We supply laboratories that store thousands of small frozen samples and handle them both by robot and by hand. We need a rack of 96 screw-cap cryotubes with a lid, sold as a sterile set.

1. Volume: 100,000 sets a year, each with 96 capped tubes.
2. Foot to ANSI/SLAS 1, 127.76 x 85.48 mm. Tube positions to ANSI/SLAS 4: 8 x 12 at 9 mm, A1 centred 14.38 mm from the left edge and 11.24 mm from the back edge.
3. Closed height at most 62 mm. Full racks stack ten high without sliding. A full rack weighs at most 300 g, for our grippers.
4. Each tube takes 0.6 ml of watery sample, with room to freeze. A 200 microlitre tip, 4.5 mm across at the tube's mouth, must reach the floor. Sample must not collect in the thread.
5. Caps are driven by a 96-head capper, at up to 80 N mm each, or by fingers. In the rack, a tube may turn at most 60 degrees before it holds, wherever it starts. Tubes go back in at any angle.
6. A 2D code, 2.8 mm square, is read under every tube at once. Our scanners focus up to 10 mm above the glass.
7. Staff must see the tubes with the lid on. The lid fits one way only, and stays shut when a full rack is lifted by it. A gloved finger opens each fastening with at most 15 N, and it stays open when let go.
8. Nitrogen vapour at -196 C, autoclave at 121 C, 70% ethanol wipes, samples with DMSO, gamma sterilising at 25 kGy.
9. No leaks through freezing and thawing.
10. Factory cost at most 12 euros a set.

The maker is a plastics firm with its own toolroom, presses and clean room. It can call on outside suppliers of rubber parts, sheet metal, turned parts, springs, film, marking and sterilising.

## Design

**What the brief fixes**

1. **Loads.** The sample weighs 96 x 0.6 = 58 g. At the 300 g limit a rack weighs 2.9 N. I plan for about 250 g, so in a stack of ten the lowest lid carries 9 x 0.25 x 9.81 = 22 N. Lifting by the lid, with a factor of four for a jerk, gives 10 N, or 5 N at each of two fastenings. Each tube must resist 80 N mm.

2. **Room for ice.** Water swells about 9% as it freezes, so 0.6 ml needs 0.65 ml below the seal.

**Fitting a tube and a cap into 9 mm**

3. **Cap 8 mm across.** This leaves 1 mm between caps. From outside to inside come 0.6 mm of cap wall, a thread 6.8 mm across and 0.25 mm deep, and 0.6 mm of neck wall behind the thread. That leaves a 5.1 mm bore, which passes the 4.5 mm tip.

4. **Thread outside the neck.** An internal thread would allow a wider mouth, about 6.3 mm in an 8 mm neck. But tips would wipe sample into it, which the brief rules out.

5. **Three starts at 0.75 mm pitch.** The lead is 2.25 mm, so the cap is free after 3.4 / 2.25 = 1.5 turns. A single start would need 4.5. The lead angle, atan(2.25 / (3.14 x 6.8)) = 6 degrees, is shallow enough for friction to hold the cap.

6. **Length 44 mm capped.** The barrel bore runs from 4.9 to 5.1 mm and ends in a V floor. It holds 0.74 ml to the brim and 0.70 ml up to the end of the cap's lip.

**Sealing without a gasket**

7. **A lip moulded on the cap.** A rubber ring would add 9.6 million pieces a year and a fitting step. At 12 euros a set, each tube position has 12.5 cents for everything, so the ring goes. A thin lip, 5.2 mm at its crest, presses into the 5.1 mm bore. With the bore held to +0.025/-0.05 and the crest to +0.05/-0.025, any pair is 0.05 to 0.20 mm tight.

8. **Seal before stop.** The lip stays in the parallel bore over the last 1.55 mm of travel, about 250 degrees, so a cap that backs off slightly still seals. The cap's roof then lands on the rim as a stop and second seal, with 0.15 mm left between skirt and collar.

9. **Medical PP for both.** It withstands DMSO and 121 C, and the two pieces shrink alike in the cold.

**Holding a tube that may arrive at any angle**

10. **Ribs and lugs.** A square or hexagonal foot in a matching hole locks well, but has to be lined up. Instead, four ribs on the foot hang in a round hole between four lugs. Both end in 60 degree points, so a falling tube should turn aside and seat. It then turns at most about 54 degrees, from lug to lug. At 80 N mm each rib carries 80 / (4 x 3) = 6.7 N on about 0.37 x 1.3 mm, or 14 MPa if all four share.

11. **A cone carries the weight.** It rests on a round seat. The foot hangs 1.5 mm below the hole's sleeve, so the scanner sees it unobstructed. The code lies in a recess 3.2 mm square, 8.7 mm above the glass.

12. **Wells 7.35 mm square at the top, 7.1 mm at the seat.** A tube has 0.14 mm to each side at the top of the shaft, so its cap top leans 0.14 x 39 / 14.5 = 0.38 mm. Two caps leaning together still clear by 0.24 mm.

**A light base**

13. **Hollow, not solid.** A solid base 29 mm high has about 190 cm3 after the wells and the holes through which the codes are read, or 171 g in PP. With 58 g of sample, that leaves 71 g for everything else, while the tube barrels weigh about 53 g and a lid with 1.5 mm walls nearly 40 g. So the base is a 1.5 mm skirt and deck around a well block. PP is also lighter than PC, 0.9 against 1.2 g/cm3.

**Keeping the lid on in the cold**

14. **No friction fit.** The lid must be clear and tough, so it is PC. PP shrinks about 35 millionths per degree more. Over 124 mm and 215 degrees the base pulls away by 0.9 mm, and a press fit would let go. The lid therefore sits loosely on a step, with 0.25 mm of play a side.

15. **Two separate latches, not tabs on the lid.** Sprung tabs would save two pieces, but a gloved hand would have to hold both out while lifting. A hinged latch stays open. It is PC like the lid, so latch and lid shrink alike between hinge and hook.

16. **A bead above the hinge.** The hook reaches 3.3 mm over a sunk shoulder. Its bead passes a ridge with 0.5 mm of catch, then lies slack. The bead is 0.05 mm from straight above the pins, so a pull on the lid hardly tries to swing the latch. A fingertip pulls it open through an arch 18 mm wide.

17. **Keys and stacking.** Two keys at the right end are there to stop the lid going on backwards. Corner ribs 1 mm high enter the skirt above with 0.68 mm of play a side lengthways and 0.44 mm across at room temperature. With only 0.25 mm a side they would jam at -196 C, where the skirt shrinks 0.94 mm more than the lid below lengthways and 0.62 mm more across. As it is, 0.42 and 0.26 mm in all are left there. The price is that warm racks shift more. That rack's rim stands over the lid's long walls, not on its unsupported middle.

**Moulding 196 pieces a set**

All five kinds are injection moulded; the volumes pay for the tools.

- Tube, 9.6 million: many cavities in the clean room, a long tapered core pin, two slides for the thread, gate under the foot, away from the seal.
- Cap, 9.6 million: an unscrewing core forms thread and lip, so no parting line crosses the lip.
- Rack, 100,000: gate in the middle of the grid for even shrinkage. The hinge eyes form where the mould halves meet, without slides.
- Lid, 100,000: polished two-part tool. The gate is cut off below the face, in a dimple.
- Latch, 200,000: opens square to the plate; one slide frees the bead.

No mechanical parts are bought. Resin, bags and gamma sterilising are. Codes are laser-marked.

**Assembly**

1. Push both latches down into the rack until their pins snap in; leave them open.
2. Drop in the tubes.
3. Screw on the caps with the 96-head capper.
4. Lower the lid and push the latches shut.
5. Bag and sterilise.

**Check against the brief**

1. Volume: moulding suits it, but capacity isn't shown. Cavities, cycle times and press hours must be worked out.
2. Foot and positions: met, 127.76 x 85.48 mm, 9 mm pitch, A1 at 14.38 and 11.24 mm. Closed latches stay inside the foot.
3. Height: met, 56 mm over the stacking ribs. Mass: met, 190 g empty and 248 g full. Stack: located by ribs at room temperature. At -196 C the skirt shrinks 0.94 mm more than the lid below, against 1.36 mm of play in all, and across 0.62 against 0.88 mm, so the ribs still fit: met by these sums for racks equally cold, and to be tested cold, with the 22 N. A rack at -196 C set on a warm one rides on the ribs, so only racks equally cold may be stacked. The buyer has yet to agree to that; otherwise the ribs need more play.
4. Sample: met, 0.65 ml frozen against 0.70 ml. Tip: met, 5.05 mm bore at the tight limit. Thread: met, outside the bore.
5. Turning: met, about 54 degrees from lug to lug. Any angle: to be tested. Moulded points are blunt, and the largest radius that still sheds a tube must be found. Torque: to be tested on ribs and lugs, and missed by estimate at the tightest lip. It may drag with about 74 N mm, and the roof takes some 28 more, 102 against 80. The lip must be thinner: a press light enough would leave the loosest pair slack. Fingers: caps stand 1 mm apart, so a rod first pushes the tube up from below. Whether that will do is a question for the buyer, and the grip is to be tested.
6. Code: size and height met, 3.2 mm field at 8.7 mm. Contrast of the laser mark on translucent PP: to be tested.
7. Visibility: met, the lid is clear PC. One-way fit: to be tested. On a reversed lid the keys overlap the deck by only 0.55 mm a side and meet its chamfered edge, so force might spread the lid over it. The keys must reach in past the 0.6 mm chamfer, with deeper keyways. Lifting by the lid: to be tested. Opening force: estimated at 9.5 N, 7 to 14 with friction, to be tested. Staying open relies on rubbing pips, also to be tested.
8. Temperature, ethanol and gamma: to be tested, above all latches worked cold. Autoclave with lid off, caps loose and nothing stacked. DMSO attacks PC, so wipe spills off lid and latches. This stays open: if the buyer can't rely on wiping, both need another plastic.
9. Leaks: to be tested.
10. Cost: not costed. Resin, press time, tools, marking and sterilising must be summed against the 12 euros before release. The moulded lip, all-moulded latches and slide-free rack serve it.

Trade-offs I accept: with the lid off, only weight holds a tube down. An open latch reaches 4.1 mm past the foot and needs finger room, so the lid comes off and the latches are pushed shut again before the rack goes between neighbours. The lip's tolerances are tight for this volume and need measuring in every cavity. That isn't settled until a trial mould holds them.

design.py (build123d, millimetres) builds the pieces and their assembly, and ends with product, the parts list, where each made piece names the folder of its shop programs. Its other words: bodies: what moves as one, the first standing still; joins: how the copies of a body hold; joints: a tree, each at 0 in the pose drawn; after: joints that move first; holds_by: the pair that keeps a setting, or hand, or load; flexible: thin and springy; stops: copies that meet at the end of a range; order: each copy with the way it comes from, and how far; show: about six seconds of the product at work; comes_out: pulls right out; tube: a soft hose that may be pinched shut; bends: pressed aside as the other moves; carries: the load of its use; yearly: how many are made in a year; spec: the ratings, loads, sizes and flows of such a product; aside: pushed off its place meanwhile; tolerances: datums, sizes and fits that matter, by piece.

FILE: design.py
"""Rack of 96 screw-cap cryotubes on the microplate footprint, with a clear lid and two latches."""

from math import cos, radians, sin, sqrt, tan

from build123d import *


WALL, DRAFT, PLAY, ROOT_R = 1.5, 0.5, 0.25, 0.4
LEAN = tan(radians(DRAFT))
SHUT_OFF = 3  # draft where the halves of a mould shut on each other

# Tube, measured from the underside of its foot
CAPPED_L, CAP_D, CAP_H = 44, 8, 6.8
CAP_Z = CAPPED_L - CAP_H
BARREL_D, BARREL_END_D, COLLAR_H = 7.2, 6.95, 0.7
SKIRT_GAP = 0.15  # left over the collar when the rim is home
CONE_Z, FOOT_H, FOOT_D, FOOT_AF = 5, 3.4, 5.55, 5
CONE_SLOPE = (BARREL_END_D - FOOT_D) / (CONE_Z - FOOT_H)
FIN_D, FIN_W, FIN_Z = 6.4, 1, 1.7  # four ribs that lock the foot in its well
POINT_SLOPE = tan(radians(60))  # ribs and lugs end in points, which turn a falling tube past each other
NECK_H, THREAD_PITCH, STARTS, THREAD_DEPTH, THREAD_WALL = 3.7, 0.75, 3, 0.25, 0.6  # the wall holds at both thread roots
THREAD_D = CAP_D - 2 * THREAD_WALL
LEAD = STARTS * THREAD_PITCH
RIM_Z = CAP_Z + NECK_H
BORE_D = THREAD_D - 2 * (THREAD_DEPTH + THREAD_WALL)
MOUTH_D, MOUTH_H = 5.3, 0.3  # lead-in for the cap's lip
FLOOR = [(0.8, 1), (3, 1.6), (3.3, 3.5), (4.9, 5.4)]  # diameter and height: the V floor follows the foot and the cone
CODE_W, CODE_DEPTH = 3.2, 0.2  # recess that guards the bottom code

# Cap, measured from the end of its skirt
FLUTES, FLUTE_W, FLUTE_DEPTH, FLUTE_L = 8, 1.2, 0.4, 2.4
SOCKET_D, STAR_D, SPLINE_D, SOCKET_DEPTH, CUP_D = 5.2, 6.5, 1.5, 2.4, 4.6
BIT_LEAD_D, BIT_LEAD_H = 5.8, 0.5  # lead-in for a capper's bit
CUP_END_D, CUP_Z, PLUG_FLOOR, PLUG_PLAY = 3.5, 3.6, 0.6, 0.05
ENTRY_H = 0.3  # plain length below the thread
LIP_Z, LIP_ROOT_T, LIP_TIP_T, LIP_NOSE, LIP_LAND = 1.5, 0.45, 0.25, 0.35, 0.2  # springy ring under the plug
SEAL_PRESS = 0.1  # of the lip in the neck's parallel bore, on the diameter
SEAL_Z = LIP_Z + LIP_NOSE + LIP_LAND / 2
SEAL_LOOSE, SEAL_TIGHT = 0.025, 0.05  # how far lip and bore may each stray, so that the press stays 0.05 to 0.2

# Rack
LENGTH, WIDTH, CORNER = 127.76, 85.48, 2  # SBS plate, ANSI/SLAS 1
COLUMNS, ROWS, PITCH = 12, 8, 9  # wells 96, ANSI/SLAS 4
STEP_Z, DECK_Z, CAP_TOP_Z = 26.2, 29, 52.5
DECK_L, DECK_W = 124.1, 81.8
DECK_LEAD = 0.6  # lead-in for the lid
KEY_X, GROOVE_R, GROOVE_DEPTH, KEY_W, KEY_H = 57.2, 1, 0.7, 1.2, 0.8
NOTCH_W, NOTCH_H = 5, 3  # in the foot beside A1, for the key of a nest
MOUTH_W = 8.5
WELL_W, WELL_END_W, LEAD_IN = 7.35, 7.1, 1
TUBE_Z = CAP_TOP_Z - CAPPED_L
HOLE_D, HOLE_Z, SLEEVE_D = 6.6, 10, 8  # round hole under each seat, in which the tube's ribs turn freely
LUG_D, LUG_W, LUG_Z = 5.6, 0.8, 11.8  # four lugs in that hole stop the ribs
BLOCK_Z, BLOCK_RIM = 13, 0.5  # underside of the well block
BRACES, BRACE_PITCH, BRACE_T, BRACE_FOOT_Y = 3, 4 * PITCH, 0.8, 38  # their feet stand on the lid below in a stack
SPRUE_D = 2.2  # boss for the gate, in the middle of the grid
BAY_X, BAY_END_X, BAY_W, BAY_WALL, BAY_Z = 54.8, 62.05, 36.3, 1.6, 15.9  # pocket behind the skirt for each latch
PIVOT_X, PIVOT_Z, PIN_D, PIN_PLAY, PIN_GRIP = 57.4, 26, 2.4, 0.2, 1.3  # latch hinge
SEAT_Y = (BAY_W + BAY_WALL) / 2 + 0.1

# Lid
HEIGHT, TOP_Z, LID_CORNER, EDGE_R = 56, 55, 2.2, 0.5
RIM_LEAD = 0.5  # lead-in inside the rim
LID_L, LID_W = DECK_L + 2 * (WALL + PLAY), DECK_W + 2 * (WALL + PLAY)
SHOULDER_X, SHOULDER_W, SHOULDER_Z = 56.2, 74.6, 49.5
LEDGE_X, GAP_W, GAP_FLARE = 59.8, 39.6, 2.5  # opening that the latch fills
STACK_X, STACK_Y, STACK_L, STACK_W = 58.4, 40.2, 6.6, 1.2  # far enough in for the skirt above, which shrinks more in the cold
GUIDE_X, GUIDE_L, GUIDE_W = 59, 4.4, 1
DIMPLE_D, DIMPLE_DEPTH, GATE_D, GATE_Z = 5, 0.4, 2, 54.8
BEAD_R, RIDGE_H, RIDGE_L, CATCH = 1, 0.6, 20, 0.5  # latch detent: shut, the bead lies slack behind the ridge
BEAD_X = SHOULDER_X + PLAY + BEAD_R
RIDGE_X = BEAD_X + sqrt((2 * BEAD_R) ** 2 - (2 * BEAD_R - CATCH) ** 2)

# Latch, measured from its pivot
LATCH_W, LATCH_T, HOOK_T, FACE_X, LATCH_TOP = 39, WALL, 1.4, 6.2, 25.8
TIP_X, HOOK_Z, BACK_X = SHOULDER_X + PLAY - PIVOT_X, LATCH_TOP - HOOK_T, FACE_X - LATCH_T
BEAD_L, SWING = 16, 10
ARCH_W, ARCH_Z, ARCH_R = 18, 19, 6  # a fingertip goes in here and pulls the head outward
LEG_Z = 1.5  # the plate ends above the pivot, so that a grip on it only shuts the latch
CHEEK_X, CHEEK_Y, CHEEK_T, CHEEK_H, EYE_X = -1.2, 18, 1.6, 5, -2
RIB_DEPTH, RIB_Z, PLATE_Z = 2.2, 10, 18  # each cheek runs out up its leg as a rib, which shows through the lid
TAIL_L = 9.6  # each cheek runs on down behind the skirt
TOE_X = BAY_END_X - PIN_PLAY / 4 - PIVOT_X  # meets the skirt when shut
HEEL_X = (BAY_X + PIN_PLAY / 2 - PIVOT_X + TAIL_L * sin(radians(SWING))) / cos(radians(SWING))  # meets the bay's wall when open
PIP_R, PIP_Z, PIP_PRESS = 1.5, -3.5, 0.2  # rubs on the bay's side, so that the latch stays where it is put

WELLS = [((c - (COLUMNS - 1) / 2) * PITCH, ((ROWS - 1) / 2 - r) * PITCH) for r in range(ROWS) for c in range(COLUMNS)]
SIDES = (-1, 1)
UPRIGHT = (Align.CENTER, Align.CENTER, Align.MIN)


def level(z):
    return Plane.XY.offset(z)


def both_ends(x):
    return Locations([(end * x, 0) for end in SIDES])


def at_keys(y):
    return Locations([(KEY_X, side * y) for side in SIDES])


def block(length, width, z0, z1, taper=DRAFT, corner=0):
    """A drafted block. Its sizes hold at z0; a positive taper narrows it toward z1."""
    with BuildPart() as drafted:
        with BuildSketch(level(z0)) as outline:
            Rectangle(length, width)
            if corner:
                fillet(outline.vertices(), corner)
        extrude(amount=z1 - z0)
        draft(drafted.faces().sort_by(Axis.Z)[1:-1], level(z0), taper if z1 > z0 else -taper)
    return drafted.part


def make_tube():
    collar_z, rib_top = CAP_Z - SKIRT_GAP, FIN_W / 2 + (CONE_Z - FIN_Z) * LEAN
    with BuildPart() as tube:
        # Pointed ribs, round on the outside
        for turn in (45, 135):
            with BuildSketch(Plane.XZ.rotated((0, 0, turn))):
                Polygon((0, FIN_Z - FIN_W / 2 * POINT_SLOPE), (FIN_W / 2, FIN_Z), (rib_top, CONE_Z), (-rib_top, CONE_Z), (-FIN_W / 2, FIN_Z), align=None)
            extrude(amount=FIN_D, both=True)
        Cone(FIN_D / 2 - CONE_Z * LEAN, FIN_D / 2, CONE_Z, align=UPRIGHT, mode=Mode.INTERSECT)
        with BuildPart() as foot:
            with BuildSketch(level(FOOT_H)):
                RegularPolygon(FOOT_AF / 2, 8, major_radius=False, rotation=22.5)
            extrude(amount=-FOOT_H)
            draft(foot.faces().sort_by(Axis.Z)[1:-1], level(FOOT_H), -DRAFT)
            chamfer(foot.edges().group_by(Axis.Z)[0], 0.2)
        # Cone, barrel, collar and neck
        with BuildSketch(Plane.XZ) as outside:
            Polygon((0, FOOT_H), (FOOT_D / 2, FOOT_H), (BARREL_END_D / 2, CONE_Z),
                    (BARREL_D / 2, collar_z - COLLAR_H - 0.3), (CAP_D / 2, collar_z - COLLAR_H), (CAP_D / 2, collar_z), (THREAD_D / 2, collar_z),
                    (THREAD_D / 2, RIM_Z - THREAD_DEPTH), (THREAD_D / 2 - THREAD_DEPTH, RIM_Z), (0, RIM_Z), align=None)
            fillet(outside.vertices().sort_by_distance((THREAD_D / 2, collar_z))[0], SKIRT_GAP)
        revolve(axis=Axis.Z)
        # Bore and V floor: 0.74 ml to the brim
        with BuildSketch(Plane.XZ):
            Polygon((0, FLOOR[0][1]), *[(d / 2, z) for d, z in FLOOR], (BORE_D / 2, CAP_Z),
                    (BORE_D / 2, RIM_Z - MOUTH_H), (MOUTH_D / 2, RIM_Z), (0, RIM_Z), align=None)
        revolve(axis=Axis.Z, mode=Mode.SUBTRACT)
        with BuildSketch():
            RectangleRounded(CODE_W, CODE_W, 0.3)
        extrude(amount=CODE_DEPTH, mode=Mode.SUBTRACT)
    return tube.part


def make_cap():
    socket_z, plug_z = CAP_H - SOCKET_DEPTH, CUP_Z - PLUG_FLOOR
    plug_r, crest_r = (BORE_D - PLUG_PLAY) / 2, (BORE_D + SEAL_PRESS) / 2
    with BuildPart() as cap:
        # The lip seals in the bore; further on the roof lands on the rim, stops the cap and seals again
        with BuildSketch(Plane.XZ) as section:
            Polygon((0, plug_z), (plug_r - LIP_ROOT_T, plug_z), (plug_r - PLUG_PLAY - LIP_TIP_T, LIP_Z), (plug_r - PLUG_PLAY, LIP_Z),
                    (crest_r, LIP_Z + LIP_NOSE), (crest_r, LIP_Z + LIP_NOSE + LIP_LAND), (plug_r, plug_z), (plug_r, NECK_H),
                    (THREAD_D / 2, NECK_H), (THREAD_D / 2, 0), (CAP_D / 2, 0), (CAP_D / 2, CAP_H),
                    (BIT_LEAD_D / 2, CAP_H), (SOCKET_D / 2 + (SOCKET_DEPTH - BIT_LEAD_H) * LEAN, CAP_H - BIT_LEAD_H), (SOCKET_D / 2, socket_z),
                    (CUP_D / 2, socket_z), (CUP_END_D / 2, CUP_Z), (0, CUP_Z), align=None)
            for corner in ((THREAD_D / 2, NECK_H), (plug_r - LIP_ROOT_T, plug_z)):
                fillet(section.vertices().sort_by_distance(corner)[0], THREAD_DEPTH)
        revolve(axis=Axis.Z)
        # Star socket, and a flute between each two of its points
        with BuildSketch(level(CAP_H)):
            with PolarLocations((STAR_D - SPLINE_D) / 2, FLUTES):
                Circle(SPLINE_D / 2)
        extrude(amount=-SOCKET_DEPTH, taper=2.5, mode=Mode.SUBTRACT)
        with PolarLocations(CAP_D / 2, FLUTES, start_angle=180 / FLUTES):
            add(block(2 * FLUTE_DEPTH, FLUTE_W, CAP_H, CAP_H - FLUTE_L, 2 * DRAFT, corner=0.3), mode=Mode.SUBTRACT)
    return cap.part


def well():
    """Lead-in, square shaft, funnel, a round seat that matches the tube's cone, and the hole with its lugs"""
    def seat(d):
        return d / 2, TUBE_Z + FOOT_H + (d - FOOT_D) / CONE_SLOPE

    seat_r, seat_z = seat(BARREL_END_D + 0.05)
    side = [(WELL_END_W / 2, HOLE_Z), (WELL_END_W / 2, seat_z), (WELL_W / 2, DECK_Z - LEAD_IN), (MOUTH_W / 2, DECK_Z)]
    eave_z, root = LUG_Z - LUG_W / 2 * POINT_SLOPE, LUG_W / 2 + 0.05
    with BuildPart() as shaft:
        with BuildSketch(Plane.XZ):
            Polygon((0, HOLE_Z), (HOLE_D / 2 - 0.03, HOLE_Z), seat(HOLE_D), (seat_r, seat_z), (seat_r + PITCH, seat_z + PITCH),
                    (seat_r + PITCH, DECK_Z), (0, DECK_Z), align=None)
        revolve(axis=Axis.Z)
        for plane in (Plane.XZ, Plane.YZ):
            with BuildSketch(plane):
                Polygon(*side, *[(-x, z) for x, z in reversed(side)], align=None)
            extrude(amount=PITCH, both=True, mode=Mode.INTERSECT)
        # Each lug's ridge rises along the tube's cone, just clear of it
        with BuildSketch(Plane.YZ.offset(LUG_D / 2)):
            Polygon((-root, HOLE_Z - 2), (root, HOLE_Z - 2), (LUG_W / 2, eave_z), (0, LUG_Z), (-LUG_W / 2, eave_z), align=None)
        lug = extrude(amount=1.7, dir=(CONE_SLOPE / 2, 0, 1), mode=Mode.PRIVATE)
        with PolarLocations(0, 4):
            add(lug, mode=Mode.SUBTRACT)
    return shaft.part


def pin_way(toward):
    """Half of each hinge eye and the way to it: from above (+1) in the bay's face, from below (-1) behind it."""
    eye_d, back_y = PIN_D + PIN_PLAY, SEAT_Y + toward * 0.05  # the halves overlap, so that the mould shuts steel on steel
    with BuildPart() as way:
        with Locations((PIVOT_X, back_y - toward * BAY_WALL / 2)):
            add(block(eye_d, BAY_WALL, PIVOT_Z, DECK_Z if toward > 0 else BLOCK_Z, -DRAFT))
        with BuildSketch(Plane.XZ.offset(-back_y)):
            with Locations((PIVOT_X, PIVOT_Z)):
                Circle(eye_d / 2)
        extrude(amount=toward * BAY_WALL)
        mirror(about=Plane.XZ)
        mirror(about=Plane.YZ)
    return way.part


def rack_hollow():
    """The room under the deck, round the well block, the latch bays and the braces"""
    with BuildPart() as hollow:
        add(block(LENGTH - 2 * WALL, WIDTH - 2 * WALL, 0, STEP_Z - WALL, corner=CORNER - WALL))
        with BuildSketch(level(STEP_Z - WALL)):
            Rectangle(DECK_L - 2 * WALL, DECK_W - 2 * WALL)
            with at_keys(DECK_W / 2 - WALL):
                Rectangle(KEY_W + 2 * WALL, 2 * KEY_H, mode=Mode.SUBTRACT)
        extrude(amount=DECK_Z - STEP_Z)
        add(block(COLUMNS * PITCH + 2 * BLOCK_RIM, ROWS * PITCH + 2 * BLOCK_RIM, BLOCK_Z, DECK_Z, -DRAFT), mode=Mode.SUBTRACT)
        with BuildPart(mode=Mode.SUBTRACT):
            add(block(LENGTH, BAY_W + 2 * BAY_WALL, BLOCK_Z, DECK_Z, -DRAFT))
            with both_ends(LENGTH / 2):
                add(block(LENGTH - 2 * BAY_X, BAY_W, BAY_Z, BLOCK_Z, -DRAFT), mode=Mode.SUBTRACT)
        # Braces, with a foot at each long wall
        with BuildPart(mode=Mode.SUBTRACT):
            with GridLocations(BRACE_PITCH, 0, BRACES, 1):
                add(block(BRACE_T, WIDTH, 0, DECK_Z, -DRAFT))
            add(block(LENGTH, 2 * BRACE_FOOT_Y, 0, BLOCK_Z), mode=Mode.SUBTRACT)
        add(pin_way(-1))
        # A sleeve round the hole under each seat
        with Locations([(x, y, HOLE_Z) for x, y in WELLS]):
            Cone(SLEEVE_D / 2, SLEEVE_D / 2 + (BLOCK_Z - HOLE_Z) * LEAN, BLOCK_Z - HOLE_Z, align=UPRIGHT, mode=Mode.SUBTRACT)
        # Notch beside A1
        with Locations((-LENGTH / 2, WELLS[0][1])):
            add(block(4 * WALL, NOTCH_W, 0, NOTCH_H, 10))
    return hollow.part


def make_rack():
    with BuildPart() as rack:
        add(block(LENGTH, WIDTH, 0, STEP_Z, corner=CORNER))
        add(block(DECK_L, DECK_W, STEP_Z, DECK_Z, corner=1))
        chamfer(rack.edges().group_by(Axis.Z)[-1], DECK_LEAD)
        # Grooves down the skirt, and flared keyways that let the lid on one way only
        with at_keys(WIDTH / 2 + GROOVE_R - GROOVE_DEPTH):
            Cone(GROOVE_R, GROOVE_R + 0.25, STEP_Z, align=UPRIGHT, mode=Mode.SUBTRACT)
        with at_keys(DECK_W / 2):
            add(block(KEY_W + 2 * PLAY, 2 * KEY_H, STEP_Z, DECK_Z, -DRAFT), mode=Mode.SUBTRACT)
            add(block(KEY_W + 2 * PLAY, 2 * KEY_H, DECK_Z - 2 * DECK_LEAD, DECK_Z, -25), mode=Mode.SUBTRACT)
        # Latch bays and hinge eyes
        with both_ends((BAY_X + BAY_END_X) / 2):
            add(block(BAY_END_X - BAY_X, BAY_W, BAY_Z, DECK_Z, -DRAFT), mode=Mode.SUBTRACT)
        add(pin_way(1), mode=Mode.SUBTRACT)
        add(rack_hollow(), mode=Mode.SUBTRACT)
        with Locations(WELLS):
            add(well(), mode=Mode.SUBTRACT)
        # Boss for the gate
        with Locations((0, 0, DECK_Z - LEAD_IN)):
            Cone(SPRUE_D / 2 + 2 * LEAD_IN * LEAN, SPRUE_D / 2, LEAD_IN, align=UPRIGHT)
    return rack.part


def lid_form(inset):
    """The lid's outside (inset 0) or inside (inset WALL), with its sunk shoulders."""
    with BuildPart() as form:
        add(block(LID_L - 2 * inset, LID_W - 2 * inset, STEP_Z, TOP_Z - inset, corner=LID_CORNER - inset))
        with both_ends(LENGTH / 2):
            add(block(LENGTH - 2 * (SHOULDER_X - inset), SHOULDER_W + 2 * inset, SHOULDER_Z - inset, HEIGHT, -DRAFT, corner=1 + inset),
                mode=Mode.SUBTRACT)
        fillet(form.edges().group_by(Axis.Z)[-1], ROOT_R if inset else EDGE_R)
    return form.part


def lid_hollow():
    """The lid's inside, the lead-in round its rim, and the opening in each end, flared to find the latch."""
    with BuildPart() as hollow:
        add(lid_form(WALL))
        add(block(LID_L - 2 * (WALL - RIM_LEAD), LID_W - 2 * (WALL - RIM_LEAD), STEP_Z, STEP_Z + 2 * RIM_LEAD, 30, LID_CORNER - WALL + RIM_LEAD))
        with both_ends(LENGTH / 2):
            add(block(LENGTH - 2 * LEDGE_X, GAP_W, SHOULDER_Z, STEP_Z, -SHUT_OFF))
            add(block(LENGTH - 2 * LEDGE_X + 2 * GAP_FLARE, GAP_W + 2 * GAP_FLARE, STEP_Z, STEP_Z + 2 * GAP_FLARE, 30))
    return hollow.part


def make_lid():
    with BuildPart() as lid:
        add(lid_form(0))
        add(lid_hollow(), mode=Mode.SUBTRACT)
        # Keys inside the long walls
        with at_keys(LID_W / 2 - WALL):
            add(block(KEY_W, 2 * KEY_H, STEP_Z, TOP_Z - WALL, -DRAFT))
        # Ribs that enter the skirt of the rack above
        with BuildSketch(level(TOP_Z)):
            with GridLocations(2 * STACK_X, 2 * STACK_Y, 2, 2):
                SlotOverall(STACK_L, STACK_W)
        extrude(amount=HEIGHT - TOP_Z, taper=5)
        # On each shoulder, two guides beside the hook, and the ridge that its bead drops behind
        with BuildSketch(level(SHOULDER_Z)):
            with GridLocations(2 * GUIDE_X, GAP_W + GUIDE_W + 1, 2, 2):
                Rectangle(GUIDE_L, GUIDE_W)
        extrude(amount=RIDGE_H)
        with BuildSketch(Plane.XZ):
            with Locations((0, SHOULDER_Z + RIDGE_H - BEAD_R)), both_ends(RIDGE_X):
                Circle(BEAD_R)
            split(bisect_by=Plane.XZ.offset(-SHOULDER_Z), keep=Keep.BOTTOM)
        extrude(amount=RIDGE_L / 2, both=True)
        # Dimple, and the gate's mark, cut off below the face
        with BuildSketch(level(TOP_Z)):
            Circle(DIMPLE_D / 2)
        extrude(amount=-DIMPLE_DEPTH, mode=Mode.SUBTRACT)
        with BuildSketch(level(GATE_Z)):
            Circle(GATE_D / 2)
        extrude(amount=-DIMPLE_DEPTH)
    return lid.part


def inward(x, y, z):
    """A place on the latch from which a block grows toward the tubes."""
    return Plane((x, y, z), x_dir=(0, 1, 0), z_dir=(-1, 0, 0))


def make_latch():
    """A leaf on two legs. It springs as a whole: back as the bead passes the ridge, and inward as the pins snap in."""
    inner_y, pin_y = CHEEK_Y - CHEEK_T, SEAT_Y + PIN_GRIP
    with BuildPart() as latch:
        # Cheeks, drafted each way from the pins, which are bevelled to snap into the rack
        with BuildSketch(Plane.XZ):
            Polygon((EYE_X, 0), (HEEL_X, -TAIL_L), (TOE_X, -TAIL_L), (TOE_X - 0.4, LEG_Z), (FACE_X, LEG_Z), (FACE_X, PLATE_Z),
                    (BACK_X, PLATE_Z), (BACK_X - RIB_DEPTH, RIB_Z), (CHEEK_X, CHEEK_H), align=None)
        extrude(amount=-CHEEK_Y)
        with BuildSketch():
            Polygon((FACE_X, inner_y), (FACE_X, CHEEK_Y - FACE_X * LEAN), (0, CHEEK_Y), (EYE_X, CHEEK_Y + EYE_X * LEAN),
                    (EYE_X, inner_y + (FACE_X - EYE_X) * LEAN), align=None)
        extrude(amount=PLATE_Z, both=True, mode=Mode.INTERSECT)
        with BuildSketch(Plane.XZ.offset(-pin_y)):
            Circle(PIN_D / 2)
        extrude(amount=pin_y - CHEEK_Y + CHEEK_T / 2)
        with BuildSketch(Plane.YZ):
            Polygon((SEAT_Y - 0.3, -PIN_D / 2), (pin_y, -PIN_D / 2), (pin_y, 0.6), align=None)
        extrude(amount=PIN_D, both=True, mode=Mode.SUBTRACT)
        # Friction pip
        with BuildPart():
            with Locations((0, BAY_W / 2 + (PIVOT_Z + PIP_Z - BAY_Z) * LEAN + PIP_PRESS - PIP_R, PIP_Z)):
                Sphere(PIP_R)
            split(bisect_by=Plane.XZ.offset(0.1 - CHEEK_Y), keep=Keep.BOTTOM)
        mirror(about=Plane.XZ)
        # Plate, with the finger's arch between its legs
        leg_y = CHEEK_Y - CHEEK_T / 2
        edge = [(leg_y, LEG_Z), (leg_y, PLATE_Z), (CHEEK_Y - FACE_X * LEAN, PLATE_Z), (LATCH_W / 2, HOOK_Z - 1), (LATCH_W / 2, LATCH_TOP)]
        with BuildSketch(Plane.YZ.offset(BACK_X)):
            Polygon(*edge, *[(-y, z) for y, z in reversed(edge)], align=None)
            RectangleRounded(ARCH_W, 2 * ARCH_Z, ARCH_R, mode=Mode.SUBTRACT)
        extrude(amount=LATCH_T)
        # Hook over the lid's shoulder, and its bead, which takes a pull on the lid straight above the pins
        with Locations(inward(BACK_X, 0, HOOK_Z + HOOK_T / 2)):
            add(block(LATCH_W, HOOK_T, 0, BACK_X - TIP_X))
        fillet(latch.edges().filter_by(Axis.Y).sort_by_distance((BACK_X, 0, HOOK_Z))[0], 2 * ROOT_R)
        with BuildSketch(Plane.XZ):
            with Locations((BEAD_X - PIVOT_X, SHOULDER_Z + RIDGE_H - CATCH + BEAD_R - PIVOT_Z)):
                Circle(BEAD_R)
                Rectangle(2 * BEAD_R, BEAD_R, align=(Align.CENTER, Align.MIN))
        extrude(amount=BEAD_L / 2, both=True)
    return latch.part


if __name__ == "__main__":
    tube, cap, latch = make_tube(), make_cap(), make_latch()
    assembly = Compound(children=[
        Location() * make_rack(),  # Rack-1
        Location() * make_lid(),  # Lid-1
        Location((-PIVOT_X, 0, PIVOT_Z), (0, 0, 180)) * latch,  # Latch-1
        Location((PIVOT_X, 0, PIVOT_Z)) * latch,  # Latch-2
        *[Location((x, y, TUBE_Z)) * tube for x, y in WELLS],  # Tube
        *[Location((x, y, TUBE_Z + CAP_Z)) * cap for x, y in WELLS],  # Cap
    ])

# The thread is round, THREAD_DEPTH deep; it is listed by its pitch alone
NECK_THREAD = {"male": True, "d": THREAD_D, "pitch": THREAD_PITCH, "starts": STARTS, "from": [0, 0, RIM_Z], "to": [0, 0, CAP_Z]}
CAP_THREAD = {"male": False, "d": THREAD_D, "pitch": THREAD_PITCH, "starts": STARTS, "from": [0, 0, ENTRY_H], "to": [0, 0, NECK_H]}
TUBES = [f"Tube-{n + 1}" for n in range(len(WELLS))]
CAPS = [f"Cap-{n + 1}" for n in range(len(WELLS))]
TUBE, CAP, (X, Y) = TUBES[-1], CAPS[-1], WELLS[-1]  # all 96 tubes lift out and all caps unscrew; only H12 has the joints
LATCHES = (("left latch", "Latch-1", -1), ("right latch", "Latch-2", 1))
UP, LID_LIFT, PUSH_UP, TUBE_LIFT, CAP_OFF = [0, 0, 1], 90, 12, 45, 720
THREAD_FREE, SEAL_FREE = (round(360 * lift / LEAD) for lift in (NECK_H - ENTRY_H, NECK_H - MOUTH_H - LIP_Z - LIP_NOSE))
UNLATCHED = {name: SWING for name, _, _ in LATCHES}
UNCOVERED = {**UNLATCHED, "lid": LID_LIFT}

ON_LATCH = {"joint": "right latch", "grip": "Latch-2", "hold": "Rack-1", "by": [["Latch-2", "Lid-1"], ["Latch-2", "Rack-1"]], "source": "worked"}
ON_LID = {"joint": "lid", "grip": "Lid-1", "at": [0, -LID_W / 2, 42], "hold": "Rack-1", "by": [], "source": "worked"}
ON_TUBE = {"joint": "tube", "grip": CAP, "at": [X, Y - CAP_D / 2, CAP_TOP_Z - FLUTE_L], "hold": "Rack-1", "by": [], "source": "worked"}
ON_CAP = {"joint": "cap", "grip": CAP, "at": [X, Y - CAP_D / 2, CAP_TOP_Z - FLUTE_L], "hold": TUBE, "by": [[CAP, TUBE]],
          "source": "closing torque as for a like make, the rest worked"}
ACTS = [
    {"act": "plate in nest", "mate": "SBS nest", "grip": "Rack-1", "at": [0, -WIDTH / 2, STEP_Z / 2], "by": [],
     "curve": [[0, 1.8], [10, 1.8]], "source": "worked"},
    {"act": "lid latch", **ON_LATCH, "from": 0, "to": SWING, "at": [PIVOT_X + BACK_X, 0, PIVOT_Z + ARCH_Z + 1],
     "curve": [[0, 0.2], [0.8, 8], [1.3, 9.5], [2.5, 6], [4.3, 0], [5.3, -0.8], [6.2, 0.2], [SWING, 0.2]]},
    {"act": "plate lid", **ON_LID, "from": 0, "to": LID_LIFT, "curve": [[0, 0.4], [LID_LIFT, 0.4]]},
    {"act": "push tube up from below with a rod", **ON_TUBE, "grip": TUBE, "at": [X, Y, TUBE_Z], "from": 0, "to": PUSH_UP,
     "curve": [[0, 0.01], [PUSH_UP, 0.01]]},
    {"act": "tube from hole", **ON_TUBE, "from": PUSH_UP, "to": TUBE_LIFT, "curve": [[PUSH_UP, 0.01], [TUBE_LIFT, 0.01]]},
    {"act": "screw cap open", **ON_CAP, "from": 0, "to": THREAD_FREE,
     "curve": [[0, 50], [5, 31], [SEAL_FREE, 31], [SEAL_FREE + 45, 1], [THREAD_FREE, 1]]},
    {"act": "screw cap close", **ON_CAP, "from": THREAD_FREE, "to": 0,
     "curve": [[THREAD_FREE, 1], [SEAL_FREE + 45, 1], [SEAL_FREE, 37], [5, 37], [0, 65]]},
    {"act": "put tube back", **ON_TUBE, "from": TUBE_LIFT, "to": 0, "curve": [[TUBE_LIFT, -0.01], [0, -0.01]]},
    {"act": "lower the lid", **ON_LID, "from": LID_LIFT, "to": 0, "curve": [[LID_LIFT, -0.4], [0, -0.4]]},
    {"act": "push latch shut", **ON_LATCH, "from": SWING, "to": 0, "at": [PIVOT_X + FACE_X, 0, PIVOT_Z + LATCH_TOP - 3],
     "curve": [[SWING, 0.2], [6.2, 0.2], [5.6, 3.6], [4.6, 5.4], [3.1, 3], [1.6, 0], [0.8, -0.8], [0, 0.2]]},
]

product = {
    "name": "Rack of 96 screw-cap cryotubes",
    "yearly": 100000,
    "pieces": {
        "Rack": {"folder": "rack", "material": "PP", "finish": "#ececf6 plastic"},
        "Lid": {"folder": "lid", "material": "PC", "finish": "clear"},
        "Latch": {"folder": "latch", "material": "PC", "finish": "#0a7fd6 plastic", "flexible": True},
        "Tube": {"folder": "tube", "material": "PP medical", "finish": "#e2e3e8 plastic", "threads": [NECK_THREAD]},  # translucent
        "Cap": {"folder": "cap", "material": "PP medical", "finish": "#0558c8 plastic", "threads": [CAP_THREAD]},
    },
    "tolerances": {
        "Tube": {"features": [{"at": [0, 0, CAP_Z + SEAL_Z], "d": BORE_D, "size": [-SEAL_TIGHT, SEAL_LOOSE]}]},
        "Cap": {"features": [{"at": [0, 0, SEAL_Z], "d": BORE_D + SEAL_PRESS, "size": [-SEAL_LOOSE, SEAL_TIGHT]}]},
    },
    "bodies": {"rack": ["Rack-1"], "lid": ["Lid-1"], **{name: [copy] for name, copy, _ in LATCHES}, "tube": [TUBE], "cap": [CAP]},
    "joins": [[copy, "Rack-1", "rests"] for copy in TUBES if copy != TUBE],
    "joints": [
        *[{"name": name, "type": "hinge", "on": "rack", "moves": name, "at": [end * PIVOT_X, 0, PIVOT_Z], "axis": [0, end, 0],
           "range": [0, SWING], "holds_by": [copy, "Lid-1"]} for name, copy, end in LATCHES],
        {"name": "lid", "type": "slide", "on": "rack", "moves": "lid", "at": [0, 0, STEP_Z], "axis": UP, "range": [0, LID_LIFT],
         "comes_out": True, "holds_by": "hand", "after": UNLATCHED},
        # A tube also turns: freely above the lugs, and from lug to lug on its seat
        {"name": "tube", "type": "slide", "on": "rack", "moves": "tube", "at": [X, Y, DECK_Z], "axis": UP, "range": [0, TUBE_LIFT],
         "comes_out": True, "holds_by": "hand", "after": UNCOVERED},
        # Fingers lift the tube first, a capper works in the rack
        {"name": "cap", "type": "screw", "on": "tube", "moves": "cap", "at": [X, Y, TUBE_Z + RIM_Z], "axis": UP, "pitch": LEAD,
         "range": [0, CAP_OFF], "comes_out": True, "holds_by": [CAP, TUBE], "after": {**UNCOVERED, "tube": TUBE_LIFT}},
    ],
    "stops": [{"joint": name, "at": at, "between": [copy, "Rack-1"]} for name, copy, _ in LATCHES for at in (0, SWING)]
             + [{"joint": "lid", "at": 0, "between": ["Lid-1", "Rack-1"]}, {"joint": "tube", "at": 0, "between": [TUBE, "Rack-1"]},
                {"joint": "cap", "at": 0, "between": [CAP, TUBE]}],
    "bends": [[copy, other] for _, copy, _ in LATCHES for other in ("Lid-1", "Rack-1")],
    "order": [
        {"put": ["Rack-1"]},
        {"put": ["Latch-1", "Latch-2"], "from": UP, "travel": 20},
        {"put": TUBES, "from": UP, "travel": 25},
        {"put": CAPS, "from": UP, "travel": 32},
        # Both latches stand open for the lid
        {"put": ["Lid-1"], "from": UP, "travel": 45, "aside": {copy: [end * HOOK_Z * sin(radians(SWING)), 0, 0] for _, copy, end in LATCHES}},
    ],
    "show": [
        {"move": UNLATCHED, "seconds": 0.6},
        {"move": {"lid": 65}, "seconds": 1},
        {"move": {"tube": 24}, "seconds": 0.6},
        {"move": {"cap": CAP_OFF}, "seconds": 1.1},
        {"move": {"cap": 0}, "seconds": 1},
        {"move": {"tube": 0}, "seconds": 0.5},
        {"move": {"lid": 0}, "seconds": 0.8},
        {"move": {name: 0 for name in UNLATCHED}, "seconds": 0.5},
    ],
    "carries": [{"on": ["Lid-1"], "newtons": 25}],  # a stack of ten full racks
    "spec": {
        "size": [128, 85, HEIGHT], "grams": 190,
        "mates": [["Rack-1", "SBS plate"], ["Rack-1", "wells 96"]],
        "wetted": [TUBE, CAP], "meets": ["water", "ethanol", "DMSO", "autoclave"], "range_c": [-196, 121],  # autoclaved with lid off and caps loose
        "acts": ACTS,
    },
}
